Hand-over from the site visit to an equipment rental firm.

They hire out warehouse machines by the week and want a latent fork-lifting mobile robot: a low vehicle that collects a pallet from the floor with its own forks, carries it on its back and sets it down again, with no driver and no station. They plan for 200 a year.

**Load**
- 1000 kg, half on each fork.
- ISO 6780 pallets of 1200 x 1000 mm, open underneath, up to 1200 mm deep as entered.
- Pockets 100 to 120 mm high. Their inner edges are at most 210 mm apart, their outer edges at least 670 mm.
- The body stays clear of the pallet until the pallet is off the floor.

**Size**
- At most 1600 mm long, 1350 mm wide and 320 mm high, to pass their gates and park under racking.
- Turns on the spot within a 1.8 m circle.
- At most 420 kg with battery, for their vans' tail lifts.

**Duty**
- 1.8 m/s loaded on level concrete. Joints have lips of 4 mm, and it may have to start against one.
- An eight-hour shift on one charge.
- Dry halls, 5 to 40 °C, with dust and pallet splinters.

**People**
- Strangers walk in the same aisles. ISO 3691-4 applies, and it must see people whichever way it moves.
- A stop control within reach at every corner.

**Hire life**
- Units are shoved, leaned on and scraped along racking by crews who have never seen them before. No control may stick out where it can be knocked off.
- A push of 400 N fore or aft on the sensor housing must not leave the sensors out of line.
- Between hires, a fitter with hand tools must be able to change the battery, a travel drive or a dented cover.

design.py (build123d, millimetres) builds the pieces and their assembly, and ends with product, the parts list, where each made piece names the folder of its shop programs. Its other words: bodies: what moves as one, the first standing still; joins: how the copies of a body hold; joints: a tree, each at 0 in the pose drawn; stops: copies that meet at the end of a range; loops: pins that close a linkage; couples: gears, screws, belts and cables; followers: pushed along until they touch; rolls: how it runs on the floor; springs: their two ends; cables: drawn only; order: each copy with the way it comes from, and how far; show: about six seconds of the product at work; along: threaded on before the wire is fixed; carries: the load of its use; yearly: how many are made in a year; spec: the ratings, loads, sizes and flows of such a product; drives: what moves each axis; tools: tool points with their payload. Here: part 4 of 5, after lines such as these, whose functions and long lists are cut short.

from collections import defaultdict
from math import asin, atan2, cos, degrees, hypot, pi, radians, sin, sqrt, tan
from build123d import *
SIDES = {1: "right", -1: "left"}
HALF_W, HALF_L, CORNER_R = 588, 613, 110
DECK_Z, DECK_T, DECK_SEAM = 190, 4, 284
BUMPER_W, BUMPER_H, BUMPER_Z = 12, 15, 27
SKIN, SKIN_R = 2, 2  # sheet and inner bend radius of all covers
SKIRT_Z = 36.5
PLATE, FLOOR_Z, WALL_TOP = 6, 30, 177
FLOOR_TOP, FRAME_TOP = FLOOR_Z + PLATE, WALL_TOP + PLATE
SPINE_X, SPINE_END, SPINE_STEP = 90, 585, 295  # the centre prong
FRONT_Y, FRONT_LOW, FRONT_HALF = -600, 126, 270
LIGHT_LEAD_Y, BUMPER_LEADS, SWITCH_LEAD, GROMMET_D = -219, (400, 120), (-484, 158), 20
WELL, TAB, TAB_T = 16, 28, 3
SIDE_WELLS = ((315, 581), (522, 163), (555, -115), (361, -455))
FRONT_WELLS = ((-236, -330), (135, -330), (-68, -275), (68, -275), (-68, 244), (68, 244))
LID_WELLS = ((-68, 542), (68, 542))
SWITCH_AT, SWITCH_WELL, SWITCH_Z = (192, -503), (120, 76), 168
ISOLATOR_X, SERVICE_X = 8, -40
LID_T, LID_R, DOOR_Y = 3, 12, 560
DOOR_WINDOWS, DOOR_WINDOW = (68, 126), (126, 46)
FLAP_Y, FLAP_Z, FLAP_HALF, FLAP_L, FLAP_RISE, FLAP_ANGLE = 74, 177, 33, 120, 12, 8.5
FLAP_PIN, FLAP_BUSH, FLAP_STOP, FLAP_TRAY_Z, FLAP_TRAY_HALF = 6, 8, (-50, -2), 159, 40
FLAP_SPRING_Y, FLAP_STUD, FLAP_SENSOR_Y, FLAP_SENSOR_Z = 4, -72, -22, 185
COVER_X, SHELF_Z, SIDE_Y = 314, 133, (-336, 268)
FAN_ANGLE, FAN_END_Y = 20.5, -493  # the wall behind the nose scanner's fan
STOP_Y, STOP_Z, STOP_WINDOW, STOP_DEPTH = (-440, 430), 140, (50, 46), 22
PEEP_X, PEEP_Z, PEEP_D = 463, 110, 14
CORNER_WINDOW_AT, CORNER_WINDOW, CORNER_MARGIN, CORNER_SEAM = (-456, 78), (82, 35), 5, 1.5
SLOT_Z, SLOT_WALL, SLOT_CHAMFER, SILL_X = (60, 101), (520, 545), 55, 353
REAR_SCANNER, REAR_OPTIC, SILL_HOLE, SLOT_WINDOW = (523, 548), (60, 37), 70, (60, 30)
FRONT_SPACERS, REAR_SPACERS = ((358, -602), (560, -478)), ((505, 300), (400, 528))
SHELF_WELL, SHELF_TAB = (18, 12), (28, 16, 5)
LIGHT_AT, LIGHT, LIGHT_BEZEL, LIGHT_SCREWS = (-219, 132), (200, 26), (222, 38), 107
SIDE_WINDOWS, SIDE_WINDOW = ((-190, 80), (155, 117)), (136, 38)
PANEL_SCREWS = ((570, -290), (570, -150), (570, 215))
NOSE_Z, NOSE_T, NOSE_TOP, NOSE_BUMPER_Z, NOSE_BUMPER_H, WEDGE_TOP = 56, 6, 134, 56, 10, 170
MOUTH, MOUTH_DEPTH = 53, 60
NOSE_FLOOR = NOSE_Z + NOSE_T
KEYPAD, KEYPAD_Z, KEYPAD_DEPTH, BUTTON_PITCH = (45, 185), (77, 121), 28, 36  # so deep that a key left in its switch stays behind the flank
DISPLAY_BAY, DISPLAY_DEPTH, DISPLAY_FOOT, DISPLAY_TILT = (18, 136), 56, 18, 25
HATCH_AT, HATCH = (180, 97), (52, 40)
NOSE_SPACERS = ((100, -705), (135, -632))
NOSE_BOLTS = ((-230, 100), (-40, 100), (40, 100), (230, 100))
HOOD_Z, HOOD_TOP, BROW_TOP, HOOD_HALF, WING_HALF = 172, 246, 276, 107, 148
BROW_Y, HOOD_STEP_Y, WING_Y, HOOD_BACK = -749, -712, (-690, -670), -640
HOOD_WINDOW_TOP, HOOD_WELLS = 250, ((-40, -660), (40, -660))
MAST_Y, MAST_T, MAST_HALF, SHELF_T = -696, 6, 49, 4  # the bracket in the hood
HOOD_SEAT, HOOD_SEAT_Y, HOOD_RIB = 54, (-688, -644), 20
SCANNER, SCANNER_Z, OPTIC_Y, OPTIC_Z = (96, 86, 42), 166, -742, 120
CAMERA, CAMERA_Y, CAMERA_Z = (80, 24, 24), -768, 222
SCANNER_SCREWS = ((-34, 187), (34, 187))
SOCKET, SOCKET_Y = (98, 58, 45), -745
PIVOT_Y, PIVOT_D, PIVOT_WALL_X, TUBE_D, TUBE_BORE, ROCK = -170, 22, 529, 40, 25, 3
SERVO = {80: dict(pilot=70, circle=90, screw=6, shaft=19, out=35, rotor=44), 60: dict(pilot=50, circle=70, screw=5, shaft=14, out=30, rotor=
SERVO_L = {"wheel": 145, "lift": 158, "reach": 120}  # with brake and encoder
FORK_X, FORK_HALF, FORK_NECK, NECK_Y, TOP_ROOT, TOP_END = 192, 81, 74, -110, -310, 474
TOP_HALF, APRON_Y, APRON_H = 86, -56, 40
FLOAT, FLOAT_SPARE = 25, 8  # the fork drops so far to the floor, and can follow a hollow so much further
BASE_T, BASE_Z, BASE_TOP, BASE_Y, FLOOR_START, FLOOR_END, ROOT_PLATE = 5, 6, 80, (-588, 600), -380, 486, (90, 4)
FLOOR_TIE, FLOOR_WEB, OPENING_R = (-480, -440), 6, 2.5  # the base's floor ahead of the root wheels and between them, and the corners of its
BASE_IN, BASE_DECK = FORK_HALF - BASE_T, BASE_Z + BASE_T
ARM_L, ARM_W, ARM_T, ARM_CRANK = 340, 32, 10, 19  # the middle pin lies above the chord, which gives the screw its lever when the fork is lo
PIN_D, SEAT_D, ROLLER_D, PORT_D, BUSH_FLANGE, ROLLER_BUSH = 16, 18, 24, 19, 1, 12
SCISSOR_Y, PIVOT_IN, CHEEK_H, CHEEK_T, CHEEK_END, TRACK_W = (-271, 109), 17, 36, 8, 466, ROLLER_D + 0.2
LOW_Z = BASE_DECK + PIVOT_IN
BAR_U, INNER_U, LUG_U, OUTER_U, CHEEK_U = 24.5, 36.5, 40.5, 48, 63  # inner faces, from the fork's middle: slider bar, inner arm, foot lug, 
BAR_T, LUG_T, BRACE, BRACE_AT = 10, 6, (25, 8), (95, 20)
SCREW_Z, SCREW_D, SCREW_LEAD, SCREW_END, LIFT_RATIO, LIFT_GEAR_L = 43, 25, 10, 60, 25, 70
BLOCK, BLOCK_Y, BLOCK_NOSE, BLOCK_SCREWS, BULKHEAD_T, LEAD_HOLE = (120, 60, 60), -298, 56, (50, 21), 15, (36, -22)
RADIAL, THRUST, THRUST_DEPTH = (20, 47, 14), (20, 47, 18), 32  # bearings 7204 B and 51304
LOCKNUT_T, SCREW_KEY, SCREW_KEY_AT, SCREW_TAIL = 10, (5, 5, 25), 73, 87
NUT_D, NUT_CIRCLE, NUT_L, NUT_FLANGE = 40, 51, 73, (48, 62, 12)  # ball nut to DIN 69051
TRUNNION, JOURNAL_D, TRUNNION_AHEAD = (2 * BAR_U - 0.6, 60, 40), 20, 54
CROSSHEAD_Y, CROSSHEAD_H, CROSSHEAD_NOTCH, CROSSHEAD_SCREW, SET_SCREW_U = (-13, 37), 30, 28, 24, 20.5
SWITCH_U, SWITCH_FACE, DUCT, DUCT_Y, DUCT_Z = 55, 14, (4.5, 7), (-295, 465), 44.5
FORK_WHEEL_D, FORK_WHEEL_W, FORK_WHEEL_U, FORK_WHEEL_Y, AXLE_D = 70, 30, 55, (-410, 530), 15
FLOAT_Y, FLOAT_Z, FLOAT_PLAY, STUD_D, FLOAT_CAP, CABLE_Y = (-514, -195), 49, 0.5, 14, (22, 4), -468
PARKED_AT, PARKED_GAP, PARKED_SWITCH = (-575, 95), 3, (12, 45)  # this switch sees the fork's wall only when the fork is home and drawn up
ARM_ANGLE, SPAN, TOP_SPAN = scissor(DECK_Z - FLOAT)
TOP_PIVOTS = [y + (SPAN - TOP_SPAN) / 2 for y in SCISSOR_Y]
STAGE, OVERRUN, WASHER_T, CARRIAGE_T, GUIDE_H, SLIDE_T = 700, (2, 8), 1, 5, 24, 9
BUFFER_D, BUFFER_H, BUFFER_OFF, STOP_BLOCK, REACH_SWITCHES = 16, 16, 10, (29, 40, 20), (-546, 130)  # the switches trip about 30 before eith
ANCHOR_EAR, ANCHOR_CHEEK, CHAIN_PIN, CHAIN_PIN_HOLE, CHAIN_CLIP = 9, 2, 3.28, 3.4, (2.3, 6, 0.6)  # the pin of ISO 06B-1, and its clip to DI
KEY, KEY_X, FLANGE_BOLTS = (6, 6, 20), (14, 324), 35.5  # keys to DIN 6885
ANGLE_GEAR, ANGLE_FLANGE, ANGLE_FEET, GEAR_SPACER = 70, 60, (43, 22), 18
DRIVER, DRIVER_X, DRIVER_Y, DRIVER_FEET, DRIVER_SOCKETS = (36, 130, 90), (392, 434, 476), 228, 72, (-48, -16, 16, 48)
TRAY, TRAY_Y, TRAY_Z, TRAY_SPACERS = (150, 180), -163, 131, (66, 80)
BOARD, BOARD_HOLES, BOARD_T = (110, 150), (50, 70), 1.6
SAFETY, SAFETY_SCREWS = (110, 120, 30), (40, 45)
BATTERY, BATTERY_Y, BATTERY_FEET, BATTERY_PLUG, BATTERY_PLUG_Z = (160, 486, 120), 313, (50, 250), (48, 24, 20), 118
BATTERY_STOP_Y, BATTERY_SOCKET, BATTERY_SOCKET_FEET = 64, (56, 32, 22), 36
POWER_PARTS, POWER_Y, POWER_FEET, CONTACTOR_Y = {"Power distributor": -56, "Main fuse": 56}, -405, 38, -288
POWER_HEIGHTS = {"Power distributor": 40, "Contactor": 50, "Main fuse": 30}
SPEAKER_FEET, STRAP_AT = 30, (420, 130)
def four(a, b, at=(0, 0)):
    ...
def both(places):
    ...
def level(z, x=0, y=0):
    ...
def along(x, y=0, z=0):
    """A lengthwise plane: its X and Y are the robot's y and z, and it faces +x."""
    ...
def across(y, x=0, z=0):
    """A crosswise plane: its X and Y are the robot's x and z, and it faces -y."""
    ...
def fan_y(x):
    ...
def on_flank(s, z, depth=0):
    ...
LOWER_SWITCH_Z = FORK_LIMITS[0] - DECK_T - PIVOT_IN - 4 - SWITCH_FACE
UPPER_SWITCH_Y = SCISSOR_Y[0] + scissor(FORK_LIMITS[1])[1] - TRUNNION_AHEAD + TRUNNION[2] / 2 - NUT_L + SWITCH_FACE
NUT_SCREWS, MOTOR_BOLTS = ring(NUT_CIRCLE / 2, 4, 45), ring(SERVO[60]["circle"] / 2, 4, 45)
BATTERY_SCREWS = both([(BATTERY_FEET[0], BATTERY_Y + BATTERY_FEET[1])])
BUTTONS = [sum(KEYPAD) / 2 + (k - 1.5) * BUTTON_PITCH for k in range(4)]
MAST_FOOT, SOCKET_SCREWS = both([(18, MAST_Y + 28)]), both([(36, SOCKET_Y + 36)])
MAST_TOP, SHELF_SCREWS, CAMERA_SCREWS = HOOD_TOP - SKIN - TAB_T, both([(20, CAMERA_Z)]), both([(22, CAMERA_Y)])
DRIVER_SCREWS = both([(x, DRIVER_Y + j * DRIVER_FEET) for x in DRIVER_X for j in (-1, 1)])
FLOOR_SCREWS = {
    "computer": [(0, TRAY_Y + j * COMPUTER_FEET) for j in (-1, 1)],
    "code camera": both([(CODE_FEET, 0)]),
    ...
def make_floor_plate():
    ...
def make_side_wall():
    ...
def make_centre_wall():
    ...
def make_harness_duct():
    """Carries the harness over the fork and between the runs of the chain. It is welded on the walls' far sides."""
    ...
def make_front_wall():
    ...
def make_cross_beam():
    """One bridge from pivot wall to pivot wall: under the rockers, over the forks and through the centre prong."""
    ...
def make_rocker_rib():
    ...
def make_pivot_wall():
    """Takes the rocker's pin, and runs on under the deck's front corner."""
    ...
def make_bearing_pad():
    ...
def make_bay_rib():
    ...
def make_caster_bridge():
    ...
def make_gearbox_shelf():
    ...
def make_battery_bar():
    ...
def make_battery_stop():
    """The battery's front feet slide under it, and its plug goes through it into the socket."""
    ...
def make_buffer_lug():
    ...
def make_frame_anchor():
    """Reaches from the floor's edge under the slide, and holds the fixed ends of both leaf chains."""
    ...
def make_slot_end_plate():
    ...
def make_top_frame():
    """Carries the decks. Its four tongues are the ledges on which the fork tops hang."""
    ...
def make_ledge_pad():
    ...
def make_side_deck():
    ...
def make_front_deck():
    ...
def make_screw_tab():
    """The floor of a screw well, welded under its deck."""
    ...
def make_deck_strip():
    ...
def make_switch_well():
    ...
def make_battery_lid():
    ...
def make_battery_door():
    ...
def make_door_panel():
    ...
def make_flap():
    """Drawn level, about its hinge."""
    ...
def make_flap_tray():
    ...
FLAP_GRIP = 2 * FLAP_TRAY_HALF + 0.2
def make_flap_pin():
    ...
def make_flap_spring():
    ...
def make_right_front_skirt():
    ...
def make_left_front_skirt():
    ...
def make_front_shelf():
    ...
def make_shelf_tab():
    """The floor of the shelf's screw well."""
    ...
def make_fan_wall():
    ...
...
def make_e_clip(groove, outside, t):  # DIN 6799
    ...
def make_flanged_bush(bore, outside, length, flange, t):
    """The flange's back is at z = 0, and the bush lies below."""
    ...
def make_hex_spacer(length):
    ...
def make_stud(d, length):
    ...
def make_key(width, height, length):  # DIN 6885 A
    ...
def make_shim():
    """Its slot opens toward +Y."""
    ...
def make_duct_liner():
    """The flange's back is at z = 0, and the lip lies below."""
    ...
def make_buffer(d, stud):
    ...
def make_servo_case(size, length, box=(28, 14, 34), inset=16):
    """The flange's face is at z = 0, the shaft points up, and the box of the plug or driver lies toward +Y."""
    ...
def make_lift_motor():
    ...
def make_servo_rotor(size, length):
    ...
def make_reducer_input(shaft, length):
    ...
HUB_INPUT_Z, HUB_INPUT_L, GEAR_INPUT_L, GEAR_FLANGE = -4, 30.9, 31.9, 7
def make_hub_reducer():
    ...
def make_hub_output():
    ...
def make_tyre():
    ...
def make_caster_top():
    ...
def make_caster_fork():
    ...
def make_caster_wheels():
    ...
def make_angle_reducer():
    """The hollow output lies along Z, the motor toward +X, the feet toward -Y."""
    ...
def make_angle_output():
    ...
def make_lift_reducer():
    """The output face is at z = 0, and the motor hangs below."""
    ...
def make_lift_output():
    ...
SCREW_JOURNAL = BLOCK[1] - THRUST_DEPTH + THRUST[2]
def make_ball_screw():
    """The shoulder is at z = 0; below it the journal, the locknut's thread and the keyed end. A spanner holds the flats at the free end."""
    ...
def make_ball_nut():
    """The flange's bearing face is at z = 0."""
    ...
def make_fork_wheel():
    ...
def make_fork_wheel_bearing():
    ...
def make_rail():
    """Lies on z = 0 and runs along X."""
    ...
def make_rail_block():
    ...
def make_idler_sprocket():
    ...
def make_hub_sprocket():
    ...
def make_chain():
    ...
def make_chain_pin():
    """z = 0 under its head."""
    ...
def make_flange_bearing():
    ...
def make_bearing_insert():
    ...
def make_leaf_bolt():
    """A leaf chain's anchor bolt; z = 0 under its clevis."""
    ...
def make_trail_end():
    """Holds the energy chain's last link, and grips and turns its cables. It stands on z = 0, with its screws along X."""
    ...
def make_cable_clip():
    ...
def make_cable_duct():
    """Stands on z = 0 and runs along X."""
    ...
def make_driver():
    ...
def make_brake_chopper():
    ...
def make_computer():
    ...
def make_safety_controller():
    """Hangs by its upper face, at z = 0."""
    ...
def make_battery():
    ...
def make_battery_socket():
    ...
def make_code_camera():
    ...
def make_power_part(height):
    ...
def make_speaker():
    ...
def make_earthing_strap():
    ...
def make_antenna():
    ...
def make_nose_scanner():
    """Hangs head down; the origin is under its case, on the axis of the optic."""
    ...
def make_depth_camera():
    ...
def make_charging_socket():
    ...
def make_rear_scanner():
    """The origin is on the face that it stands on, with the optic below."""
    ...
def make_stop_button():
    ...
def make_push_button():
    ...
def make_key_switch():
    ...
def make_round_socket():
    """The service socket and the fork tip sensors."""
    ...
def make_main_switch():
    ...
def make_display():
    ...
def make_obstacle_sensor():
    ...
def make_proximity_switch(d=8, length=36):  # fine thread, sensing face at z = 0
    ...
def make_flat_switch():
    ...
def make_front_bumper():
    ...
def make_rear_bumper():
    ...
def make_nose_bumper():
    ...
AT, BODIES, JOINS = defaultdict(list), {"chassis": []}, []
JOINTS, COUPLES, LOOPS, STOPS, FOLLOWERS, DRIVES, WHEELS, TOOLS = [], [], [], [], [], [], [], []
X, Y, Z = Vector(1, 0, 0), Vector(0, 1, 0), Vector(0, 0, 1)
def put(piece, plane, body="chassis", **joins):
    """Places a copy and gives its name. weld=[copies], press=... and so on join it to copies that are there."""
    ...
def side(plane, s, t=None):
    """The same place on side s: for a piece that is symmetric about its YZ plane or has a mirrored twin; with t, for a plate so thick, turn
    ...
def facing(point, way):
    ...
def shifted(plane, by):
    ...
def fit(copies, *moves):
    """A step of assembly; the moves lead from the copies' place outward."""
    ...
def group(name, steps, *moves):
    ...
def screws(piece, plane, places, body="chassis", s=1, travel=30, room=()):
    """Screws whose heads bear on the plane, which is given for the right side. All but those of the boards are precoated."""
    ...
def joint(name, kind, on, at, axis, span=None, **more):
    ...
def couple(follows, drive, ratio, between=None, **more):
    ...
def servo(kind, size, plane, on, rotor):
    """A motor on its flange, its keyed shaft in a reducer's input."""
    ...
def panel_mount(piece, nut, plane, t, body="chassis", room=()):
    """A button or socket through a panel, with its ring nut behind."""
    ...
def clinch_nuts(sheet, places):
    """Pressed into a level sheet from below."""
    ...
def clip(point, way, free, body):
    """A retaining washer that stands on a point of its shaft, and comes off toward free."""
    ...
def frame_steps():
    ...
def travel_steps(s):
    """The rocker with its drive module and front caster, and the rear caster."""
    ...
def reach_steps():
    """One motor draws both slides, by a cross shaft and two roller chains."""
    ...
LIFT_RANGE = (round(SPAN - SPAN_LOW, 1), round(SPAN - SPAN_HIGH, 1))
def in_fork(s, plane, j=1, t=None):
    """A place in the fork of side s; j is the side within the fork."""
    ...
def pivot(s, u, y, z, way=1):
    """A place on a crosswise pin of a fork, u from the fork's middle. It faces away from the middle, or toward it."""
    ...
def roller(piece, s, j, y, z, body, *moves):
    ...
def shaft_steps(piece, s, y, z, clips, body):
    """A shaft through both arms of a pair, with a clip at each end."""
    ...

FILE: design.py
def base_steps(s):
    """The welded base with its thrust block, wheels, sensor and switches."""
    name, fork = SIDES[s], f"{SIDES[s]} float"
    base = put("Fork base", in_fork(s, level(0)), fork)
    cheeks = [put("Base cheek", in_fork(s, along(CHEEK_U, 0, BASE_DECK), j, CHEEK_T), fork, weld=base) for j in SIDES]
    lugs = [put("Foot lug", in_fork(s, along(LUG_U, y, BASE_DECK), j, LUG_T), fork, weld=base) for j in SIDES for y in SCISSOR_Y]
    bearing = in_fork(s, across(BLOCK_Y, 0, SCREW_Z))
    bulkhead, thrust_block = put("Bulkhead", bearing, fork, weld=[base, *cheeks]), put("Thrust block", bearing, fork)
    studs = [put("Float stud", pivot(s, s * BASE_IN, y, FLOAT_Z), fork, weld=base) for y in FLOAT_Y]
    steps = [fit(base), fit(cheeks + lugs, Z * 100), fit(bulkhead, Z * 100), fit(studs, X * s * 20)]
    for j in SIDES:
        steps.append(fit([put("Wheel axle", pivot(s, j * FORK_HALF, y, FORK_WHEEL_D / 2, -1), fork, weld=base) for y in FORK_WHEEL_Y], -X * j * 10, Z * 100))
    steps.append(fit([put("Root plate", in_fork(s, level(BASE_TOP - ROOT_PLATE[1])), fork, weld=base), put("Fork tip", in_fork(s, level(0)), fork, weld=base)], Z * 100))
    steps += [fit(thrust_block, -Y * (BULKHEAD_T + 1), Z * 100), screws("Cap screw M6x55", bearing.offset(BLOCK[1]), four(*BLOCK_SCREWS), fork, travel=300)]
    for end, y, free in zip(("root", "tip"), FORK_WHEEL_Y, (Z, -Z)):
        for j in SIDES:
            wheel, centre = f"{name} fork {end} wheel {SIDES[j]}", in_fork(s, along(FORK_WHEEL_U, y, FORK_WHEEL_D / 2), j)
            steps += [fit([put("Fork wheel", centre, wheel), put("Fork wheel bearing", centre, fork)], -X * j * (FORK_WHEEL_U - (FORK_WHEEL_W + FLOOR_WEB + 1) / 2), free * 90),
                      fit(clip(pivot(s, j * (FORK_HALF - AXLE_GROOVE), y, FORK_WHEEL_D / 2).origin, -X * j, free, fork), free * 70)]
            joint(wheel, "hinge", fork, centre.origin, X)
    steps += panel_mount("Fork tip sensor", "Ring nut M19", in_fork(s, Plane((0, BASE_Y[1], SCREW_Z), X, Y)), 3, fork, [-Z * 60])
    for seat in (Plane((s * SWITCH_U, BLOCK_Y, LOWER_SWITCH_Z), -X, Y), Plane((0, UPPER_SWITCH_Y, BASE_DECK), -X, Z)):
        steps += [fit(put("Lift switch", in_fork(s, seat), fork), seat.z_dir * 100), screws("Cap screw M3x10", in_fork(s, seat.offset(5)), [(0, 0)], fork, travel=100)]
    return steps, base, cheeks, thrust_block, studs


def lift_steps(s, thrust_block):
    """The slider, then the screw through its trunnion and through the thrust block, and from the front the thrust bearing, gearbox and motor."""
    fork, slider, screw, rotor = (f"{SIDES[s]} {part}" for part in ("float", "lift", "lift screw", "lift rotor"))
    seat, rear, pins = in_fork(s, across(BLOCK_Y, 0, SCREW_Z)), in_fork(s, Plane((0, BLOCK_Y, SCREW_Z), -X, Y)), [y + SPAN for y in SCISSOR_Y]
    nut_face, gear_face = rear.offset(pins[0] - TRUNNION_AHEAD + TRUNNION[2] / 2 - BLOCK_Y), rear.offset(-BLOCK[1])
    flange = Plane(gear_face.origin - Y * LIFT_GEAR_L, Z * s, Y)
    bars = [fit(put(piece, in_fork(s, along(BAR_U, pins[0], LOW_Z), j), slider), X * j * 30) for piece, j in (("Slider bar", 1), ("Left slider bar", -1))]
    spindle, nut = put("Ball screw", rear, screw), put("Ball nut", nut_face, slider)
    steps = [fit([put("Screw bearing outer ring", seat, fork, press=thrust_block), put("Screw bearing inner ring", seat, screw)], Y * 20, Z * 100),
             *group(f"{slider} slider", [fit(put("Trunnion", nut_face, slider)), *bars], Z * 120), fit([spindle, nut], Y * 390, Z * 120),
             screws("Cap screw M6x25", nut_face.offset(NUT_FLANGE[2]), NUT_SCREWS, slider, travel=110, room=[Z * 100]),
             *[fit(put("Crosshead", in_fork(s, level(LOW_Z, 0, y)), slider), *moves) for y, moves in zip(pins, ((Y * 50, Z * 100), (Z * 100,)))]]
    steps += [screws("Countersunk screw M8x20", in_fork(s, along(BAR_U + BAR_T, CROSSHEAD_SCREW, LOW_Z), j), [(j * y, 0) for y in pins], slider, travel=80) for j in SIDES]
    gear = [put("Lift reducer", gear_face, fork), put("Lift reducer output", gear_face, screw), put("Lift reducer input", flange.offset(5), rotor)]
    steps += [fit([put("Thrust bearing housing washer", seat.offset(BLOCK_WEB[1]), fork), put("Thrust bearing shaft washer", seat.offset(BLOCK_WEB[1] + THRUST[2] / 2), screw)], -Y * 300),
              fit(put("Thin nut M20x1.5, thread lock", seat.offset(SCREW_JOURNAL), screw), -Y * 300),
              fit(put("Key 5x5x25", in_fork(s, Plane((0, BLOCK_Y - SCREW_KEY_AT, SCREW_Z + 5), Y, Z)), screw, press=spindle), Z * 60), fit(gear, -Y * 300)]
    steps += [screws("Cap screw M5x16", seat.offset(BLOCK[1] + GEAR_FLANGE), [p for p in MOTOR_BOLTS if p[0] * j > 0], fork, travel=18, room=[X * j * 9.3, Z * 100]) for j in SIDES]
    motor, more = servo("Lift", 60, flange, fork, rotor)
    joint(slider, "slide", fork, nut_face.origin, -Y, LIFT_RANGE, after={"reach": 100})
    joint(screw, "hinge", fork, seat.origin, Y)
    couple(screw, slider, 360 / SCREW_LEAD, [spindle, nut], unit=True)
    couple(rotor, screw, LIFT_RATIO, [gear[2], gear[1]], unit=True)
    DRIVES.append({"joint": slider, "by": motor, "rated": 25000, "peak": 50000, "speed": 21, "brake": True})
    return steps + more


def scissor_steps(s):
    """The top with both scissors."""
    name, under, c, n = SIDES[s], DECK_Z - FLOAT - DECK_T, cos(ARM_ANGLE), sin(ARM_ANGLE)
    body, high, middle_z = f"{name} fork top", under - PIVOT_IN, LOW_Z + ARM_L / 2 * n + ARM_CRANK * c
    top = put("Fork top", in_fork(s, level(under)), body)
    cheeks = [put("Top cheek", in_fork(s, Plane((CHEEK_OUT, 0, under), Y, -X), j, CHEEK_T), body, weld=top) for j in SIDES]
    aprons = [*[put("Fork apron", in_fork(s, along(TOP_HALF - SKIN, 0, under), j, SKIN), body, weld=top) for j in SIDES], put("Fork end plate", in_fork(s, across(TOP_END, 0, under)), body, weld=top)]
    steps, on_pin = [fit(top), fit(cheeks, -Z * 60), fit(aprons, -Z * 60)], lambda y, z: list(pivot(s, 0, y, z).origin)  # the tracks are milled before the aprons go on
    for which, y, head in zip(("front", "rear"), SCISSOR_Y, TOP_PIVOTS):
        outer, inner, frames = f"{name} {which} outer arms", f"{name} {which} inner arms", {}
        for pair, u, way, brace, foot in ((outer, OUTER_U, 1, "Outer brace", y), (inner, INNER_U, -1, "Inner brace", y + SPAN)):
            run, up = Vector(0, c, way * n), Vector(0, -way * n, c)
            chord = Vector(0, foot, LOW_Z) + run * way * ARM_L / 2
            arms = {j: put("Scissor arm", in_fork(s, Plane(chord + X * u, run, X), j, ARM_T), pair) for j in SIDES}
            spot = chord + run * way * (ARM_L / 2 - BRACE_AT[0]) + up * BRACE_AT[1]
            frames[pair] = [fit(put(brace, in_fork(s, Plane(spot, X, up)), pair, weld=list(arms.values()))), *[fit(arms[j], X * j * 30) for j in SIDES]]
            for at, face in ((chord - run * ARM_L / 2, -way), (chord + up * ARM_CRANK, -1), (chord + run * ARM_L / 2, -way)):
                frames[pair] += [fit(put("Arm bush", pivot(s, j * (u + ARM_T * (face > 0)), at.Y, at.Z, face), pair, press=arms[j]), X * j * face * 20) for j in SIDES]
        steps += [step for j in SIDES for step in roller("Top roller", s, j, head + TOP_SPAN, high, outer, -Z * 60)[0]]
        steps += [*group(f"{outer} frame", frames[outer], -Z * 160), *shaft_steps("Top shaft", s, head + TOP_SPAN, high, TOP_CLIPS, outer),
                  *group(f"{inner} frame", frames[inner], -Z * 60, -Y * 22, -Z * 160), *shaft_steps("Centre shaft", s, y + SPAN / 2, middle_z, CENTRE_CLIPS, inner),
                  *[fit(put("Pivot spacer", pivot(s, j * INNER_OUT, head, high), body), -Z * 55, X * j * 80) for j in SIDES], *shaft_steps("Top shaft", s, head, high, TOP_CLIPS, body)]
        joint(outer, "hinge", f"{name} float", on_pin(y, LOW_Z), X)
        joint(inner, "hinge", f"{name} lift", on_pin(y + SPAN, LOW_Z), X)
        LOOPS.append({"between": [outer, inner], "at": on_pin(y + SPAN / 2, middle_z), "axis": list(X)})
        if which == "front":
            joint(body, "hinge", inner, on_pin(head, high), X)
        else:
            LOOPS.append({"between": [body, inner], "at": on_pin(head, high), "axis": list(X)})
        LOOPS.append({"between": [body, outer], "type": "slot", "along": list(Y), "at": on_pin(head + TOP_SPAN, high), "axis": list(X)})
    return steps, top


def fork_steps(s, carriage, ledges):
    """The two forks differ only in the side on which their studs, plugs and leads lie."""
    name, out = SIDES[s], X * s
    fork, slider = f"{name} float", f"{name} lift"
    joint(fork, "slide", f"{name} carriage", pivot(s, s * (FORK_HALF + 4), FLOAT_Y[0], FLOAT_Z).origin, Z, (-FLOAT, 0), holds_by="load")  # the range ends at a level floor, though the slots go 8 further
    steps, base, cheeks, thrust_block, studs = base_steps(s)
    rollers = [roller("Slider roller", s, j, y + SPAN, LOW_Z, slider, Z * 100) for j in SIDES for y in SCISSOR_Y]
    steps += [step for more, _ in rollers for step in more] + lift_steps(s, thrust_block)
    upper, top = scissor_steps(s)
    steps += group(f"{name} scissors", upper, Z * 200)
    for j in SIDES:
        axes = [facing(pivot(s, 0, y, LOW_Z).origin, X * j) for y in SCISSOR_Y]
        steps += [fit([*[put("Foot pin", p, fork) for p in axes], *[put("Slider pin", shifted(p, Y * SPAN), slider) for p in axes]], X * j * 80),
                  *[fit([clip(p.offset(u).origin, X * j * way, Z, fork) for p in axes], Z * 70, X * j * 80) for u, way in zip(FOOT_CLIPS[::-1], (1, -1))]]
    steps += [screws("Set screw M4x8", in_fork(s, Plane((0, 0, LOW_Z - SET_GROOVE[0] - 8), -X, -Z)), SET_SCREWS, slider),
              fit(put("Cable duct", in_fork(s, Plane((s * BASE_IN, sum(DUCT_Y) / 2, DUCT_Z), Y, -out)), fork, glue=base), Z * 45, out * 60),
              fit([put("Float washer", pivot(s, s * FORK_HALF, y, FLOAT_Z), fork) for y in FLOAT_Y], out * 20)]
    steps = group(f"{name} fork", steps, -out * (CARRIAGE_T + FLOAT_PLAY + 0.1), Y * 1300)
    for y in FLOAT_Y:
        seat = pivot(s, s * (BASE_IN + STUD_L), y, FLOAT_Z)
        steps += group(f"{name} cap at {y}", [fit(put("Float cap", seat, fork)), screws("Countersunk screw M6x12", seat.offset(FLOAT_CAP[1]), [(0, 0)], fork)], out * 8.1, Z * 32.5, Y * 40, Z * 10, -out * 9, Z * 120)
    steps += [fit(put("Safety switch", facing((s * (FORK_X - FORK_HALF - PARKED_GAP), *PARKED_AT), -out)), -out * 30, Z * 120),
              fit(put("Thin nut M12x1", facing((s * (SPINE_X - PLATE), *PARKED_AT), -out)), -out * 25, Z * 120)]
    FOLLOWERS.append({"joint": fork, "between": [top, ledges[0]], "toward": -1})
    STOPS.extend({"joint": slider, "at": end, "between": [rollers[0][1], cheeks[0]]} for end in LIFT_RANGE)
    STOPS.append({"joint": fork, "at": 0, "between": [studs[0], carriage]})
    TOOLS.append({"on": top, "at": [s * FORK_X, 40, DECK_Z], "payload_kg": 500})
    return steps


def electrics_steps():
    down, floor, stop = Z * 200, level(FLOOR_TOP), across(BATTERY_STOP_Y - PLATE, 0, BATTERY_PLUG_Z)
    on_floor = [put("Navigation computer", level(FLOOR_TOP, 0, TRAY_Y)), put("Code camera", floor), *[put(part, level(FLOOR_TOP, x, POWER_Y)) for part, x in POWER_PARTS.items()],
                put("Contactor", Plane((0, CONTACTOR_Y, FLOOR_TOP), Y, Z)), put("Speaker", Plane((0, POWER_Y, FLOOR_TOP), Y, Z))]
    tray_at = level(TRAY_Z, 0, TRAY_Y)
    tray = put("Board tray", tray_at)
    board = [fit(tray), fit([put("Standoff M3x10", shifted(tray_at, p), press=tray) for p in four(*BOARD_HOLES)], -Z * 20),
             fit(put("Safety controller", tray_at), -Z * 40), screws("Button screw M4x8", tray_at.offset(SKIN), four(*SAFETY_SCREWS)),
             fit(put("Control board", tray_at.offset(10)), Z * 20), screws("Button screw M3x6", tray_at.offset(10 + BOARD_T), four(*BOARD_HOLES))]
    return [fit(on_floor, down), screws("Cap screw M5x8", floor.offset(3), [p for part, places in FLOOR_SCREWS.items() if part != "strap" for p in places], travel=160),
            fit(put("Battery socket", stop), Z * 120), screws("Cap screw M5x8", stop.offset(3), both([(BATTERY_SOCKET_FEET, 0)]), room=[Z * 100]),
            fit([put("Spacer 95", shifted(floor, p)) for p in four(*TRAY_SPACERS, (0, TRAY_Y))], down), *group("control unit", board, Z * 120),
            screws("Button screw M6x8", tray_at.offset(SKIN), four(*TRAY_SPACERS), travel=100)]


def bay_steps():
    parts = [put(piece, level(FLOOR_TOP, s * x, DRIVER_Y)) for s, last in zip(SIDES, ("Servo driver", "Converter 24 V")) for piece, x in zip(("Brake chopper", "Servo driver", last), DRIVER_X)]
    return [fit(parts, Z * 200), screws("Cap screw M5x8", level(FLOOR_TOP + 3), DRIVER_SCREWS, travel=160),
            fit(put("Earthing strap", Plane((*STRAP_AT, FLOOR_Z - 2), X, Z)), -Z * 30), screws("Button screw M5x8", facing((*STRAP_AT, FLOOR_Z - 2), -Z), [(0, 0)]),
            fit(put("Battery", level(FLOOR_TOP, 0, BATTERY_Y)), Y * 600), screws("Cap screw M6x10", level(FLOOR_TOP + 4), BATTERY_SCREWS, travel=160)]


def stop_button(s, y, skirt):
    seat = side(along(HALF_W - SKIN - STOP_DEPTH, y, STOP_Z), s)
    return fit(put("Button pocket", seat, weld=skirt), -X * s * 30), panel_mount("Stop button", "Ring nut M22", seat.offset(SKIN), SKIN)


def fan_plane(x, z):
    a = radians(FAN_ANGLE)
    return Plane((x, fan_y(x), z), (cos(a), sin(a), 0), (sin(a), -cos(a), 0)).offset(-SKIN)


def cover_steps(s):
    name, out, origin = SIDES[s].capitalize(), X * s, side(level(0), s)
    inside = lambda place: side(Plane((HALF_W - SKIN, *place), Y, -X), s)
    steps = [fit([put(f"Spacer {length}", level(FLOOR_TOP, s * x, y)) for length, (x, y) in zip((90, 95, 65, 65), FRONT_SPACERS + REAR_SPACERS)], Z * 8, out * 120)]

    skirt = put(f"{name} front skirt", origin)
    shelf = put("Front shelf", side(level(SHELF_Z - SKIN), s, SKIN), weld=skirt)
    pocket, button = stop_button(s, STOP_Y[0], skirt)
    tab = put("Shelf tab", side(level(SHELF_Z - SKIN - SHELF_TAB[2], *FRONT_SPACERS[0]), s), weld=shelf)
    front = [fit(skirt), fit(shelf, Z * 60), fit(tab, -Z * 100), fit(put("Fan wall", side(fan_plane(COVER_X, SHELF_Z), s, SKIN), weld=shelf), Z * 60), pocket, *button,
             fit([put("Corner window", shifted(inside(CORNER_WINDOW_AT), Y * j * (CORNER_PANE + CORNER_SEAM) / 2), glue=skirt) for j in SIDES], -out * 20),
             fit(put("Obstacle sensor", across(SKIN - HALF_L, s * PEEP_X, PEEP_Z), glue=skirt), Y * 30)]
    steps += [*group(f"{name} front corner", front, out * 300), screws("Button screw M6x12", level(SHELF_Z - SKIN), FRONT_SPACERS[:1], s=s, travel=60),
              screws("Button screw M6x8", level(SHELF_Z), FRONT_SPACERS[1:], s=s, travel=60)]

    ceiling = put("Rear ceiling", side(level(SLOT_Z[1]), s, SKIN))
    band = put(f"{name} rear band", origin, weld=ceiling)
    wall = put("Slot wall", side(level(SLOT_Z[0]), s, SLOT_Z[1] - SLOT_Z[0]), weld=ceiling)
    sill = put("Rear sill", side(level(SLOT_Z[0] - SKIN), s, SKIN), weld=wall)
    pocket, button = stop_button(s, STOP_Y[1], band)
    rear = [fit(ceiling), clinch_nuts(ceiling, [(s * x, y, SLOT_Z[1]) for x, y in REAR_SCANNER_SCREWS]), fit(band, Z * 90), fit(wall, -Z * 50), fit(sill, -Z * 50), fit(put("Rear skirt", side(level(SKIRT_Z), s, SLOT_Z[0] - SKIRT_Z), weld=sill), -Z * 50), pocket, *button,
            fit(put("Rear scanner", side(Plane((*REAR_SCANNER, SLOT_Z[1] + SKIN), (1, -1, 0), Z), s)), Z * 120), screws("Button screw M4x8", level(SLOT_Z[1] + SKIN + 3), REAR_SCANNER_SCREWS, s=s, travel=90)]
    steps += [*group(f"{name} rear corner", rear, out * 300), screws("Button screw M6x8", level(SLOT_Z[1] + SKIN), REAR_SPACERS, s=s, travel=90)]

    panel, lamp = put(f"{name} side panel", origin), side(along(HALF_W - SKIN - LENS_FLANGE[2], *LIGHT_AT), s)
    back = Plane(lamp.origin - out * BOARD_T, lamp.x_dir, -out)
    panes = [put("Antenna window", inside(place), glue=panel) for place in SIDE_WINDOWS]
    lit = [fit(panel), fit([put("Standoff M3x8", facing((s * HALF_W, LIGHT_AT[0] + j * LIGHT_SCREWS, LIGHT_AT[1]), -out), press=panel) for j in SIDES], out * 20),
           fit([put("Light lens", lamp), *panes], -out * 40), fit([put("Light board", lamp.offset(-BOARD_T)), put("Antenna", inside(SIDE_WINDOWS[1]).offset(SKIN), glue=panes[1])], -out * 40),
           screws("Button screw M3x6", back, both([(LIGHT_SCREWS, 0)])), fit(put("Light bezel", side(along(HALF_W, *LIGHT_AT), s), glue=panel), out * 20)]
    return steps + [*group(f"{name} side", lit, out * 60), screws("Button screw M5x8", level(FLOOR_TOP + SKIN), PANEL_SCREWS, s=s, travel=170)]


def tabs(deck, wells, z):
    return fit([put("Screw tab", level(z - TAB_T, *p), weld=deck) for p in wells], -Z * 20)


def nose_steps():
    base, origin = put("Nose base", level(0)), level(0)
    steps = [fit(base, -Y * 60), screws("Cap screw M6x12", across(FRONT_Y - PLATE - NOSE_T), NOSE_BOLTS),
             fit([put("Charging socket", level(NOSE_FLOOR, 0, SOCKET_Y)), *[put("Spacer 70", level(NOSE_FLOOR, *p)) for p in both(NOSE_SPACERS)]], Z * 150),
             screws("Button screw M5x8", level(NOSE_FLOOR + 3), SOCKET_SCREWS, travel=80)]
    upright = put("Scanner mast", origin)
    mast = [fit(upright), fit(put("Grommet", facing((0, MAST_Y + MAST_T, NOSE_FLOOR + 28), Y), press=upright), Y * 20),
            fit(put("Nose scanner", level(SCANNER_Z, 0, OPTIC_Y)), -Y * 40),
            screws("Button screw M5x12", Plane((0, MAST_Y + MAST_T, 0), -X, Y), SCANNER_SCREWS, travel=60),
            *group("camera set", [fit(put("Camera shelf", origin)), fit(put("Depth camera", level(CAMERA_Z, 0, CAMERA_Y)), Z * 30),
                                  screws("Button screw M4x10", Plane((0, 0, CAMERA_Z - 10), X, -Z), [(x, -y) for x, y in CAMERA_SCREWS])], -Y * 100),
            screws("Button screw M4x10", Plane((0, MAST_Y + MAST_T, 0), -X, Y), SHELF_SCREWS, travel=60)]
    steps += [*group("mast", mast, Z * 200), screws("Cap screw M6x12", level(NOSE_FLOOR + MAST_T), MAST_FOOT, travel=200)]
    for s, name in SIDES.items():
        top = put(f"{name.capitalize()} nose top", side(level(NOSE_TOP - SKIN), s, SKIN))
        wall = put(f"{name.capitalize()} nose wall", origin, weld=top)
        wedge = put("Wedge wall", side(fan_plane(MOUTH + SKIN + 1, NOSE_TOP), s, SKIN), weld=top)
        half = [fit(top), fit(wall, -Z * 90), fit(wedge, Z * 50), fit(put("Wedge top", side(level(WEDGE_TOP - SKIN), s, SKIN), weld=wedge), Z * 30)]
        if s > 0:
            keypad = on_flank(sum(KEYPAD) / 2, sum(KEYPAD_Z) / 2, SKIN + KEYPAD_DEPTH)
            half.append(fit(put("Keypad pan", keypad, weld=wall), -Z * 80))
            for piece, place in zip(("Start button", "Brake release button", "Reset button", "Key switch"), BUTTONS):
                half += panel_mount(piece, "Ring nut M19", on_flank(place, sum(KEYPAD_Z) / 2, KEYPAD_DEPTH), SKIN)
        else:
            rear, upright = put("Left nose flank", origin, weld=top), on_flank(sum(DISPLAY_BAY) / 2, (NOSE_FLOOR + NOSE_TOP - SKIN) / 2, DISPLAY_FOOT + DISPLAY_RUN / 2)
            screen = side(Plane(upright.origin, upright.x_dir, upright.z_dir * cos(radians(DISPLAY_TILT)) + Z * sin(radians(DISPLAY_TILT))), s)
            plate, hatch = put("Display plate", screen.offset(-SKIN), weld=[wall, rear]), side(on_flank(*HATCH_AT, 2 * SKIN), s)
            half += [fit(rear, -Z * 90), fit(plate, -Z * 90), fit([put("Display", screen, glue=plate)], screen.z_dir * 70), fit(put("Nose hatch", hatch, glue=rear), -Z * 70)]
        steps += [*group(f"{name} nose half", half, Z * 250), screws("Button screw M6x8", level(NOSE_TOP), NOSE_SPACERS, s=s, travel=60)]
    roof = put("Hood roof", origin)
    wall = put("Hood wall", origin, weld=roof)
    seat = put("Hood seat", level(MAST_TOP), weld=roof)
    ribs = [put("Hood rib", side(along(HOOD_SEAT), s, SKIN), weld=[roof, seat]) for s in SIDES]
    hood = [fit(roof), fit(seat, -Z * 20), fit(ribs, -Z * 60), fit(wall, -Z * 120), fit(put("Hood back", across(HOOD_BACK), weld=[roof, wall]), Y * 30)]
    return steps + [*group("hood", hood, Z * 150), screws("Button screw M5x8", level(HOOD_TOP - SKIN), HOOD_WELLS), fit(put("Nose bumper", level(NOSE_BUMPER_Z), glue=base), -Y * 200)]


def deck_steps(top):
    under = DECK_Z - DECK_T
    strips = [put("Deck strip", level(FRAME_TOP, *p), glue=top) for p in both([(300, -140), (300, 330), (548, -318), (552, 330), (SPINE_X - 6, 50)])]
    lid = put("Battery lid", level(WALL_TOP - LID_T))
    door = put("Battery door", level(0), weld=lid)
    end = [fit(lid), tabs(lid, LID_WELLS, WALL_TOP - LID_T), fit(door, -Z * 150), fit(put("Door panel", across(SPINE_END - SKIN, 0, sum(DOOR_WINDOWS) / 2), weld=door), -Y * 40)]
    steps = [fit(strips, Z * 20), *group("end housing", end, Z * 160), screws("Button screw M5x8", level(WALL_TOP - LID_T), LID_WELLS)]
    for s, name in SIDES.items():
        deck = put("Side deck", side(level(under), s, DECK_T))
        steps += [*group(f"{name} deck", [fit(deck), tabs(deck, [(s * x, y) for x, y in SIDE_WELLS], under)], Z * 40), screws("Button screw M5x8", level(under), SIDE_WELLS, s=s)]

    deck, well = put("Front deck", level(under)), level(SWITCH_Z, *SWITCH_AT)
    tray = put("Flap tray", level(0), weld=deck)
    hinge = Plane((0, FLAP_Y, FLAP_Z), X, (0, sin(radians(FLAP_ANGLE)), cos(radians(FLAP_ANGLE))))
    flap, spring, sensor = put("Flap", hinge, "flap"), put("Flap spring", level(FLAP_TRAY_Z + SKIN, 0, FLAP_SPRING_Y)), (0, FLAP_SENSOR_Y)
    front = [fit(deck), tabs(deck, FRONT_WELLS, under), fit([tray, put("Switch well", well.offset(-SKIN), weld=deck)], -Z * 40),
             *panel_mount("Main switch", "Ring nut M22", shifted(well, X * ISOLATOR_X), SKIN), *panel_mount("Service socket", "Ring nut M19", shifted(well, X * SERVICE_X), SKIN),
             fit(put("Spring stud", level(FLAP_TRAY_Z, 0, FLAP_SPRING_Y), press=tray), -Z * 20), fit(put("Proximity switch", facing((*sensor, FLAP_SENSOR_Z), -Z)), -Z * 50),
             fit(put("Thin nut M8x1", level(FLAP_TRAY_Z + SKIN, *sensor)), Z * 40), fit(put("Thin nut M8x1", facing((*sensor, FLAP_TRAY_Z), -Z)), -Z * 30), fit(spring, Z * 50),
             *group("flap set", [fit(flap), fit(put("Spring stud", facing(hinge.from_local_coords((0, FLAP_STUD, FLAP_RISE)), -hinge.z_dir), "flap", press=flap), hinge.z_dir * 20),
                                 *[fit(put("Flap bush", side(along(FLAP_HALF, FLAP_Y, FLAP_Z), s), "flap", press=flap), X * s * 20) for s in SIDES]], Z * 50)]
    pins = [facing((-FLAP_TRAY_HALF, FLAP_Y + y, FLAP_Z + z), X) for y, z in ((0, 0), FLAP_STOP)]
    placed = [put("Flap pin", p) for p in pins]
    front += [fit(placed, -X * 100), fit([put("E-clip 5", Plane(p.origin + X * FLAP_GRIP, Z, X)) for p in pins], -Z * 30)]
    joint("flap", "hinge", "chassis", hinge.origin, X, (0, FLAP_ANGLE), holds_by="load")
    STOPS.extend({"joint": "flap", "at": at, "between": [flap, placed[1]]} for at in (0, FLAP_ANGLE))
    return steps + [*group("front deck set", front, Z * 80), screws("Button screw M5x8", level(under), FRONT_WELLS)]


ORDER, FLOOR, TOP_FRAME, LEDGES = frame_steps()
ORDER += electrics_steps()
REACH_ORDER, CARRIAGES = reach_steps()
ORDER += REACH_ORDER + [step for s in SIDES for step in fork_steps(s, CARRIAGES[s], LEDGES[s])] + [step for s in SIDES for step in travel_steps(s)]
ORDER += bay_steps() + cover_steps(1) + cover_steps(-1) + [fit(put("Front bumper", level(BUMPER_Z), glue=FLOOR), -Y * 600)]
ORDER += [fit(put("Rear bumper", side(level(BUMPER_Z), s, BUMPER_H), glue=FLOOR), Vector(s * 40, 40, 0)) for s in SIDES] + nose_steps() + deck_steps(TOP_FRAME)


def copies(piece, shape):
    return [place * shape for place in AT[piece]]


if __name__ == "__main__":
    assembly = Compound(children=[
        AT["Floor plate"][0] * make_floor_plate(),  # Floor plate-1
        AT["Front wall"][0] * make_front_wall(),  # Front wall-1
        *copies("Side wall", make_side_wall()),  # Side wall
        *copies("Centre wall", make_centre_wall()),  # Centre wall
        AT["Gearbox shelf"][0] * make_gearbox_shelf(),  # Gearbox shelf-1
        AT["Battery bar"][0] * make_battery_bar(),  # Battery bar-1
        AT["Battery stop"][0] * make_battery_stop(),  # Battery stop-1
        AT["Cross beam"][0] * make_cross_beam(),  # Cross beam-1
        *copies("Rocker rib", make_rocker_rib()),  # Rocker rib
        *copies("Bay rib", make_bay_rib()),  # Bay rib
        *copies("Pivot wall", make_pivot_wall()),  # Pivot wall
        *copies("Caster bridge", make_caster_bridge()),  # Caster bridge
        *copies("Slot end plate", make_slot_end_plate()),  # Slot end plate
        *copies("Bearing pad", make_bearing_pad()),  # Bearing pad
        *copies("Harness duct", make_harness_duct()),  # Harness duct
        *copies("Duct liner", make_duct_liner()),  # Duct liner
        *copies("Buffer lug", make_buffer_lug()),  # Buffer lug
        *copies("Frame anchor", make_frame_anchor()),  # Frame anchor
        *copies("Chain axle", make_chain_axle()),  # Chain axle
        AT["Top frame"][0] * make_top_frame(),  # Top frame-1
        *copies("Ledge pad", make_ledge_pad()),  # Ledge pad
        *copies("Grommet", make_flanged_bush(16, GROMMET_D, PLATE, 24, 1.5)),  # Grommet
        AT["Navigation computer"][0] * make_computer(),  # Navigation computer-1
        AT["Code camera"][0] * make_code_camera(),  # Code camera-1
        AT["Power distributor"][0] * make_power_part(POWER_HEIGHTS["Power distributor"]),  # Power distributor-1
        AT["Contactor"][0] * make_power_part(POWER_HEIGHTS["Contactor"]),  # Contactor-1
        AT["Main fuse"][0] * make_power_part(POWER_HEIGHTS["Main fuse"]),  # Main fuse-1
        AT["Speaker"][0] * make_speaker(),  # Speaker-1
        AT["Battery socket"][0] * make_battery_socket(),  # Battery socket-1
        AT["Board tray"][0] * make_board_tray(),  # Board tray-1
        *copies("Standoff M3x10", make_sleeve(3, 4.2, 10)),  # Standoff M3x10
        AT["Safety controller"][0] * make_safety_controller(),  # Safety controller-1
        AT["Control board"][0] * make_control_board(),  # Control board-1
        *copies("Button screw M3x6", make_button_screw(3, 6)),  # Button screw M3x6
        *copies("Cap screw M5x8, thread lock", make_cap_screw(5, 8)),  # Cap screw M5x8, thread lock
        *copies("Spacer 65", make_hex_spacer(65)),  # Spacer 65
        *copies("Button screw M6x8, thread lock", make_button_screw(6, 8)),  # Button screw M6x8, thread lock
        AT["Cross shaft"][0] * make_cross_shaft(),  # Cross shaft-1
        *copies("Gearbox spacer", make_sleeve(6.4, 12, GEAR_SPACER)),  # Gearbox spacer
        *copies("Cap screw M6x30, thread lock", make_cap_screw(6, 30)),  # Cap screw M6x30, thread lock
        AT["Reach reducer"][0] * make_angle_reducer(),  # Reach reducer-1
        AT["Reach reducer output"][0] * make_angle_output(),  # Reach reducer output-1
        AT["Reach reducer input"][0] * make_reducer_input(SERVO[60]["shaft"], GEAR_INPUT_L),  # Reach reducer input-1
        AT["Reach motor"][0] * make_servo_case(60, SERVO_L["reach"]),  # Reach motor-1
        AT["Reach motor rotor"][0] * make_servo_rotor(60, SERVO_L["reach"]),  # Reach motor rotor-1
        *copies("Cap screw M5x16, thread lock", make_cap_screw(5, 16)),  # Cap screw M5x16, thread lock
        *copies("Key 6x6x20", make_key(*KEY)),  # Key 6x6x20
        *copies("Hub sprocket", make_hub_sprocket()),  # Hub sprocket
        *copies("Set screw M5x8", make_set_screw(5, 8)),  # Set screw M5x8
        *copies("Slide bar", make_slide_bar()),  # Slide bar

        *copies("Stop block", make_stop_block()),  # Stop block
        *copies("Slide nose", make_slide_nose()),  # Slide nose
        *copies("Chain anchor", make_chain_anchor()),  # Chain anchor
        *copies("Button screw M8x20, thread lock", make_button_screw(8, 20)),  # Button screw M8x20, thread lock
        *copies("Button screw M6x20, thread lock", make_button_screw(6, 20)),  # Button screw M6x20, thread lock
        *copies("Countersunk screw M6x45, thread lock", make_countersunk_screw(6, 45)),  # Countersunk screw M6x45, thread lock
        *copies("Countersunk screw M6x25, thread lock", make_countersunk_screw(6, 25)),  # Countersunk screw M6x25, thread lock
        *copies("Chain pin", make_chain_pin()),  # Chain pin
        *copies("E-clip 2.3", make_e_clip(*CHAIN_CLIP)),  # E-clip 2.3
        *copies("Cap screw M6x100", make_cap_screw(6, 100)),  # Cap screw M6x100
        *copies("Slide tray", make_slide_tray()),  # Slide tray
        *copies("Countersunk screw M3x8, thread lock", make_countersunk_screw(3, 8)),  # Countersunk screw M3x8, thread lock
        *copies("Rail block", make_rail_block()),  # Rail block
        *copies("Reach buffer", make_buffer(BUFFER_D, 6)),  # Reach buffer
        *copies("Profile rail", make_rail()),  # Profile rail
        *copies("Cap screw M4x14, thread lock", make_cap_screw(4, 14)),  # Cap screw M4x14, thread lock
        *copies("Sheave", make_sheave()),  # Sheave
        *copies("Leaf chain bolt", make_leaf_bolt()),  # Leaf chain bolt
        AT["Right carriage"][0] * make_right_carriage(),  # Right carriage-1
        *copies("Carriage lug", make_carriage_lug()),  # Carriage lug
        *copies("Energy chain end", make_trail_end()),  # Energy chain end
        *copies("Cable clip", make_cable_clip()),  # Cable clip
        *copies("Countersunk screw M3x10, thread lock", make_countersunk_screw(3, 10)),  # Countersunk screw M3x10, thread lock
        *copies("Button screw M3x10, thread lock", make_button_screw(3, 10)),  # Button screw M3x10, thread lock
        *copies("Countersunk screw M4x10, thread lock", make_countersunk_screw(4, 10)),  # Countersunk screw M4x10, thread lock
        *copies("Proximity switch", make_proximity_switch()),  # Proximity switch
        *copies("Thin nut M8x1", make_nut(8, 13, 4)),  # Thin nut M8x1
        *copies("Seat bar", make_seat_bar()),  # Seat bar
        *copies("Cap screw M4x12, thread lock", make_cap_screw(4, 12)),  # Cap screw M4x12, thread lock
        *copies("Shim pack", make_shim()),  # Shim pack
        *copies("Idler sprocket", make_idler_sprocket()),  # Idler sprocket
        *copies("Button screw M5x12, thread lock", make_button_screw(5, 12)),  # Button screw M5x12, thread lock
        *copies("E-clip 12", make_e_clip(12, 23, 1.3)),  # E-clip 12
        *copies("Thin nut M6", make_nut(6, 10, 3.2)),  # Thin nut M6
        *copies("Lock nut M6", make_lock_nut()),  # Lock nut M6
        *copies("Chain", make_chain()),  # Chain
        *copies("Chain guide", make_chain_guide()),  # Chain guide
        *copies("Countersunk screw M3x20, thread lock", make_countersunk_screw(3, 20)),  # Countersunk screw M3x20, thread lock
        *copies("Chain guard", make_chain_guard()),  # Chain guard
        *copies("Clinch nut M4", make_clinch_nut()),  # Clinch nut M4
        *copies("Flange bearing", make_flange_bearing()),  # Flange bearing
        *copies("Flange bearing insert", make_bearing_insert()),  # Flange bearing insert
        *copies("Cap screw M8x16, thread lock", make_cap_screw(8, 16)),  # Cap screw M8x16, thread lock
        *copies("Set screw M4x5", make_set_screw(4, 5)),  # Set screw M4x5
        AT["Left carriage"][0] * make_left_carriage(),  # Left carriage-1
        *copies("Cap screw M6x12, thread lock", make_cap_screw(6, 12)),  # Cap screw M6x12, thread lock
        *copies("Fork base", make_fork_base()),  # Fork base
        *copies("Base cheek", make_base_cheek()),  # Base cheek
        *copies("Foot lug", make_foot_lug()),  # Foot lug
        *copies("Float stud", make_float_stud()),  # Float stud
        *copies("Wheel axle", make_wheel_axle()),  # Wheel axle
        *copies("Root plate", make_root_plate()),  # Root plate
        *copies("Fork tip", make_fork_tip()),  # Fork tip
        *copies("Fork wheel", make_fork_wheel()),  # Fork wheel
        *copies("Fork wheel bearing", make_fork_wheel_bearing()),  # Fork wheel bearing
        *copies("Fork tip sensor", make_round_socket()),  # Fork tip sensor
        *copies("Ring nut M19", make_sleeve(19, 25, 4)),  # Ring nut M19
        *copies("Lift switch", make_flat_switch()),  # Lift switch
        *copies("Cap screw M3x10, thread lock", make_cap_screw(3, 10)),  # Cap screw M3x10, thread lock
        *copies("Slider roller", make_slider_roller()),  # Slider roller
        *copies("Roller bush", make_sleeve(PIN_D, SEAT_D, ROLLER_BUSH)),  # Roller bush
        *copies("Bulkhead", make_bulkhead()),  # Bulkhead
        *copies("Thrust block", make_thrust_block()),  # Thrust block
        *copies("Cap screw M6x55, thread lock", make_cap_screw(6, 55)),  # Cap screw M6x55, thread lock
        *copies("Ball screw", make_ball_screw()),  # Ball screw
        *copies("Ball nut", make_ball_nut()),  # Ball nut
        *copies("Lift reducer", make_lift_reducer()),  # Lift reducer
        *copies("Lift reducer output", make_lift_output()),  # Lift reducer output
        *copies("Lift reducer input", make_reducer_input(SERVO[60]["shaft"], GEAR_INPUT_L)),  # Lift reducer input
        *copies("Lift motor", make_lift_motor()),  # Lift motor
        *copies("Lift motor rotor", make_servo_rotor(60, SERVO_L["lift"])),  # Lift motor rotor
        *copies("Trunnion", make_trunnion()),  # Trunnion
        *copies("Slider bar", make_slider_bar()),  # Slider bar
        *copies("Left slider bar", make_left_slider_bar()),  # Left slider bar
        *copies("Crosshead", make_crosshead()),  # Crosshead
        *copies("Countersunk screw M8x20, thread lock", make_countersunk_screw(8, 20)),  # Countersunk screw M8x20, thread lock
        *copies("Screw bearing outer ring", make_sleeve(30.06, *RADIAL[1:])),  # Screw bearing outer ring
        *copies("Screw bearing inner ring", make_sleeve(RADIAL[0], 30, RADIAL[2])),  # Screw bearing inner ring
        *copies("Thrust bearing housing washer", make_sleeve(22, THRUST[1], THRUST[2] / 2)),  # Thrust bearing housing washer
        *copies("Thrust bearing shaft washer", make_sleeve(*THRUST[:2], THRUST[2] / 2)),  # Thrust bearing shaft washer
        *copies("Thin nut M20x1.5, thread lock", make_nut(20, 30, LOCKNUT_T)),  # Thin nut M20x1.5, thread lock
        *copies("Key 5x5x25", make_key(*SCREW_KEY)),  # Key 5x5x25
        *copies("Cap screw M6x25, thread lock", make_cap_screw(6, 25)),  # Cap screw M6x25, thread lock
        *copies("Fork top", make_fork_top()),  # Fork top
        *copies("Top cheek", make_top_cheek()),  # Top cheek
        *copies("Fork apron", make_fork_apron()),  # Fork apron
        *copies("Fork end plate", make_fork_end_plate()),  # Fork end plate
        *copies("Scissor arm", make_scissor_arm()),  # Scissor arm
        *copies("Outer brace", make_outer_brace()),  # Outer brace
        *copies("Arm bush", make_flanged_bush(PIN_D, SEAT_D, ARM_T, 24, 1)),  # Arm bush
        *copies("Inner brace", make_inner_brace()),  # Inner brace
        *copies("Top roller", make_top_roller()),  # Top roller
        *copies("Top shaft", make_top_shaft()),  # Top shaft
        *copies("Centre shaft", make_centre_shaft()),  # Centre shaft
        *copies("Pivot spacer", make_pivot_spacer()),  # Pivot spacer
        *copies("Foot pin", make_foot_pin()),  # Foot pin
        *copies("Slider pin", make_slider_pin()),  # Slider pin
        *copies("Set screw M4x8, thread lock", make_set_screw(4, 8)),  # Set screw M4x8, thread lock
        *copies("Cable duct", make_cable_duct()),  # Cable duct
        *copies("Float washer", make_sleeve(STUD_D + 0.2, 26, WASHER_T)),  # Float washer
        *copies("Float cap", make_float_cap()),  # Float cap
        *copies("Countersunk screw M6x12, thread lock", make_countersunk_screw(6, 12)),  # Countersunk screw M6x12, thread lock
        *copies("Safety switch", make_proximity_switch(*PARKED_SWITCH)),  # Safety switch
        *copies("Thin nut M12x1", make_nut(12, 18, 6)),  # Thin nut M12x1
        *copies("Rocker tube", make_rocker_tube()),  # Rocker tube
        *copies("Rocker stay", make_rocker_stay()),  # Rocker stay
        *copies("Rocker arm", make_rocker_arm()),  # Rocker arm
        *copies("Rocker plate", make_rocker_plate()),  # Rocker plate
        *copies("Rocker bush", make_flanged_bush(PIVOT_D, TUBE_BORE, 20, 32, 1.5)),  # Rocker bush
        *copies("Wheel reducer", make_hub_reducer()),  # Wheel reducer
        *copies("Wheel reducer output", make_hub_output()),  # Wheel reducer output
        *copies("Wheel reducer input", make_reducer_input(SERVO[80]["shaft"], HUB_INPUT_L)),  # Wheel reducer input
        *copies("Cap screw M8x20, thread lock", make_cap_screw(8, 20)),  # Cap screw M8x20, thread lock
        *copies("Wheel motor", make_servo_case(80, SERVO_L["wheel"])),  # Wheel motor
        *copies("Wheel motor rotor", make_servo_rotor(80, SERVO_L["wheel"])),  # Wheel motor rotor
        *copies("Cap screw M6x16, thread lock", make_cap_screw(6, 16)),  # Cap screw M6x16, thread lock
        *copies("Wheel hub", make_wheel_hub()),  # Wheel hub
        *copies("Tyre", make_tyre()),  # Tyre
        *copies("Caster plate and kingpin", make_caster_top()),  # Caster plate and kingpin
        *copies("Caster fork", make_caster_fork()),  # Caster fork
        *copies("Caster wheels", make_caster_wheels()),  # Caster wheels
        *copies("Rocker cushion", make_buffer(20, 6)),  # Rocker cushion
        *copies("Rocker pin", make_rocker_pin()),  # Rocker pin
        *copies("Keeper plate", make_keeper_plate()),  # Keeper plate
        *copies("Brake chopper", make_brake_chopper()),  # Brake chopper
        *copies("Servo driver", make_driver()),  # Servo driver
        AT["Converter 24 V"][0] * make_driver(),  # Converter 24 V-1
        AT["Earthing strap"][0] * make_earthing_strap(),  # Earthing strap-1
        *copies("Button screw M5x8, thread lock", make_button_screw(5, 8)),  # Button screw M5x8, thread lock
        AT["Battery"][0] * make_battery(),  # Battery-1
        *copies("Cap screw M6x10, thread lock", make_cap_screw(6, 10)),  # Cap screw M6x10, thread lock
        *copies("Spacer 95", make_hex_spacer(95)),  # Spacer 95
        *copies("Spacer 90", make_hex_spacer(90)),  # Spacer 90
        AT["Right front skirt"][0] * make_right_front_skirt(),  # Right front skirt-1
        *copies("Front shelf", make_front_shelf()),  # Front shelf
        *copies("Shelf tab", make_shelf_tab()),  # Shelf tab
        *copies("Button screw M6x12, thread lock", make_button_screw(6, 12)),  # Button screw M6x12, thread lock
        *copies("Button pocket", make_button_pocket()),  # Button pocket
        *copies("Stop button", make_stop_button()),  # Stop button
        *copies("Ring nut M22", make_sleeve(22, 30, 5)),  # Ring nut M22
        *copies("Fan wall", make_fan_wall()),  # Fan wall
        *copies("Corner window", make_corner_window()),  # Corner window
        *copies("Obstacle sensor", make_obstacle_sensor()),  # Obstacle sensor
        *copies("Rear ceiling", make_rear_ceiling()),  # Rear ceiling
        AT["Right rear band"][0] * make_right_rear_band(),  # Right rear band-1
        *copies("Slot wall", make_slot_wall()),  # Slot wall
        *copies("Rear sill", make_rear_sill()),  # Rear sill
        *copies("Rear skirt", make_rear_skirt()),  # Rear skirt
        *copies("Rear scanner", make_rear_scanner()),  # Rear scanner
        *copies("Button screw M4x8, thread lock", make_button_screw(4, 8)),  # Button screw M4x8, thread lock
        AT["Right side panel"][0] * make_right_side_panel(),  # Right side panel-1
        *copies("Antenna window", make_antenna_window()),  # Antenna window
        *copies("Standoff M3x8", make_sleeve(3, 4.2, 8)),  # Standoff M3x8
        *copies("Light lens", make_light_lens()),  # Light lens
        *copies("Light bezel", make_light_bezel()),  # Light bezel
        *copies("Light board", make_light_board()),  # Light board
        *copies("Antenna", make_antenna()),  # Antenna
        AT["Left front skirt"][0] * make_left_front_skirt(),  # Left front skirt-1
        AT["Left rear band"][0] * make_left_rear_band(),  # Left rear band-1
        AT["Left side panel"][0] * make_left_side_panel(),  # Left side panel-1
        AT["Front bumper"][0] * make_front_bumper(),  # Front bumper-1
        *copies("Rear bumper", make_rear_bumper()),  # Rear bumper
        AT["Nose base"][0] * make_nose_base(),  # Nose base-1
        AT["Charging socket"][0] * make_charging_socket(),  # Charging socket-1
        *copies("Spacer 70", make_hex_spacer(70)),  # Spacer 70
        AT["Scanner mast"][0] * make_scanner_mast(),  # Scanner mast-1
        AT["Nose scanner"][0] * make_nose_scanner(),  # Nose scanner-1
        AT["Camera shelf"][0] * make_camera_shelf(),  # Camera shelf-1
        AT["Depth camera"][0] * make_depth_camera(),  # Depth camera-1
        *copies("Button screw M4x10, thread lock", make_button_screw(4, 10)),  # Button screw M4x10, thread lock
        AT["Right nose top"][0] * make_right_nose_top(),  # Right nose top-1
        AT["Right nose wall"][0] * make_right_nose_wall(),  # Right nose wall-1
        *copies("Wedge wall", make_wedge_wall()),  # Wedge wall
        *copies("Wedge top", make_wedge_top()),  # Wedge top
        AT["Keypad pan"][0] * make_keypad_pan(),  # Keypad pan-1
        AT["Start button"][0] * make_push_button(),  # Start button-1
        AT["Brake release button"][0] * make_push_button(),  # Brake release button-1
        AT["Reset button"][0] * make_push_button(),  # Reset button-1
        AT["Key switch"][0] * make_key_switch(),  # Key switch-1
        AT["Left nose top"][0] * make_left_nose_top(),  # Left nose top-1
        AT["Left nose wall"][0] * make_left_nose_wall(),  # Left nose wall-1
        AT["Left nose flank"][0] * make_left_nose_flank(),  # Left nose flank-1
        AT["Display plate"][0] * make_display_plate(),  # Display plate-1
        AT["Display"][0] * make_display(),  # Display-1
        AT["Nose hatch"][0] * make_nose_hatch(),  # Nose hatch-1
        AT["Hood roof"][0] * make_hood_roof(),  # Hood roof-1
        AT["Hood wall"][0] * make_hood_wall(),  # Hood wall-1
        AT["Hood seat"][0] * make_hood_seat(),  # Hood seat-1
        *copies("Hood rib", make_hood_rib()),  # Hood rib
        AT["Hood back"][0] * make_hood_back(),  # Hood back-1
        AT["Nose bumper"][0] * make_nose_bumper(),  # Nose bumper-1
        *copies("Deck strip", make_deck_strip()),  # Deck strip
        AT["Battery lid"][0] * make_battery_lid(),  # Battery lid-1
        AT["Battery door"][0] * make_battery_door(),  # Battery door-1
        *copies("Screw tab", make_screw_tab()),  # Screw tab
        AT["Door panel"][0] * make_door_panel(),  # Door panel-1
        *copies("Side deck", make_side_deck()),  # Side deck
        AT["Front deck"][0] * make_front_deck(),  # Front deck-1
        AT["Flap tray"][0] * make_flap_tray(),  # Flap tray-1
        AT["Flap"][0] * make_flap(),  # Flap-1
        AT["Flap spring"][0] * make_flap_spring(),  # Flap spring-1
        AT["Switch well"][0] * make_switch_well(),  # Switch well-1
        AT["Main switch"][0] * make_main_switch(),  # Main switch-1
        AT["Service socket"][0] * make_round_socket(),  # Service socket-1
        *copies("Spring stud", make_stud(6, 12)),  # Spring stud
        *copies("Flap bush", make_flanged_bush(FLAP_PIN + 0.2, FLAP_BUSH, SKIN, 11, 4.7)),  # Flap bush
        *copies("Flap pin", make_flap_pin()),  # Flap pin
        *copies("E-clip 5", make_e_clip(5, 11, 0.7)),  # E-clip 5
    ])

# ---------------------------------------------------------------- the product

S235, S355, DC01, C45, CASE = "mild steel S235", "structural steel S355", "steel DC01", "steel C45", "case-hardening steel 16MnCr5"
ALLOY = "alloy steel 42CrMo4"  # bought quenched and tempered
BLACK, GREY, ORANGE, ZINC = "#1c1c1e paint", "#4a4a4c paint", "#f47216 paint", "zinc steel"
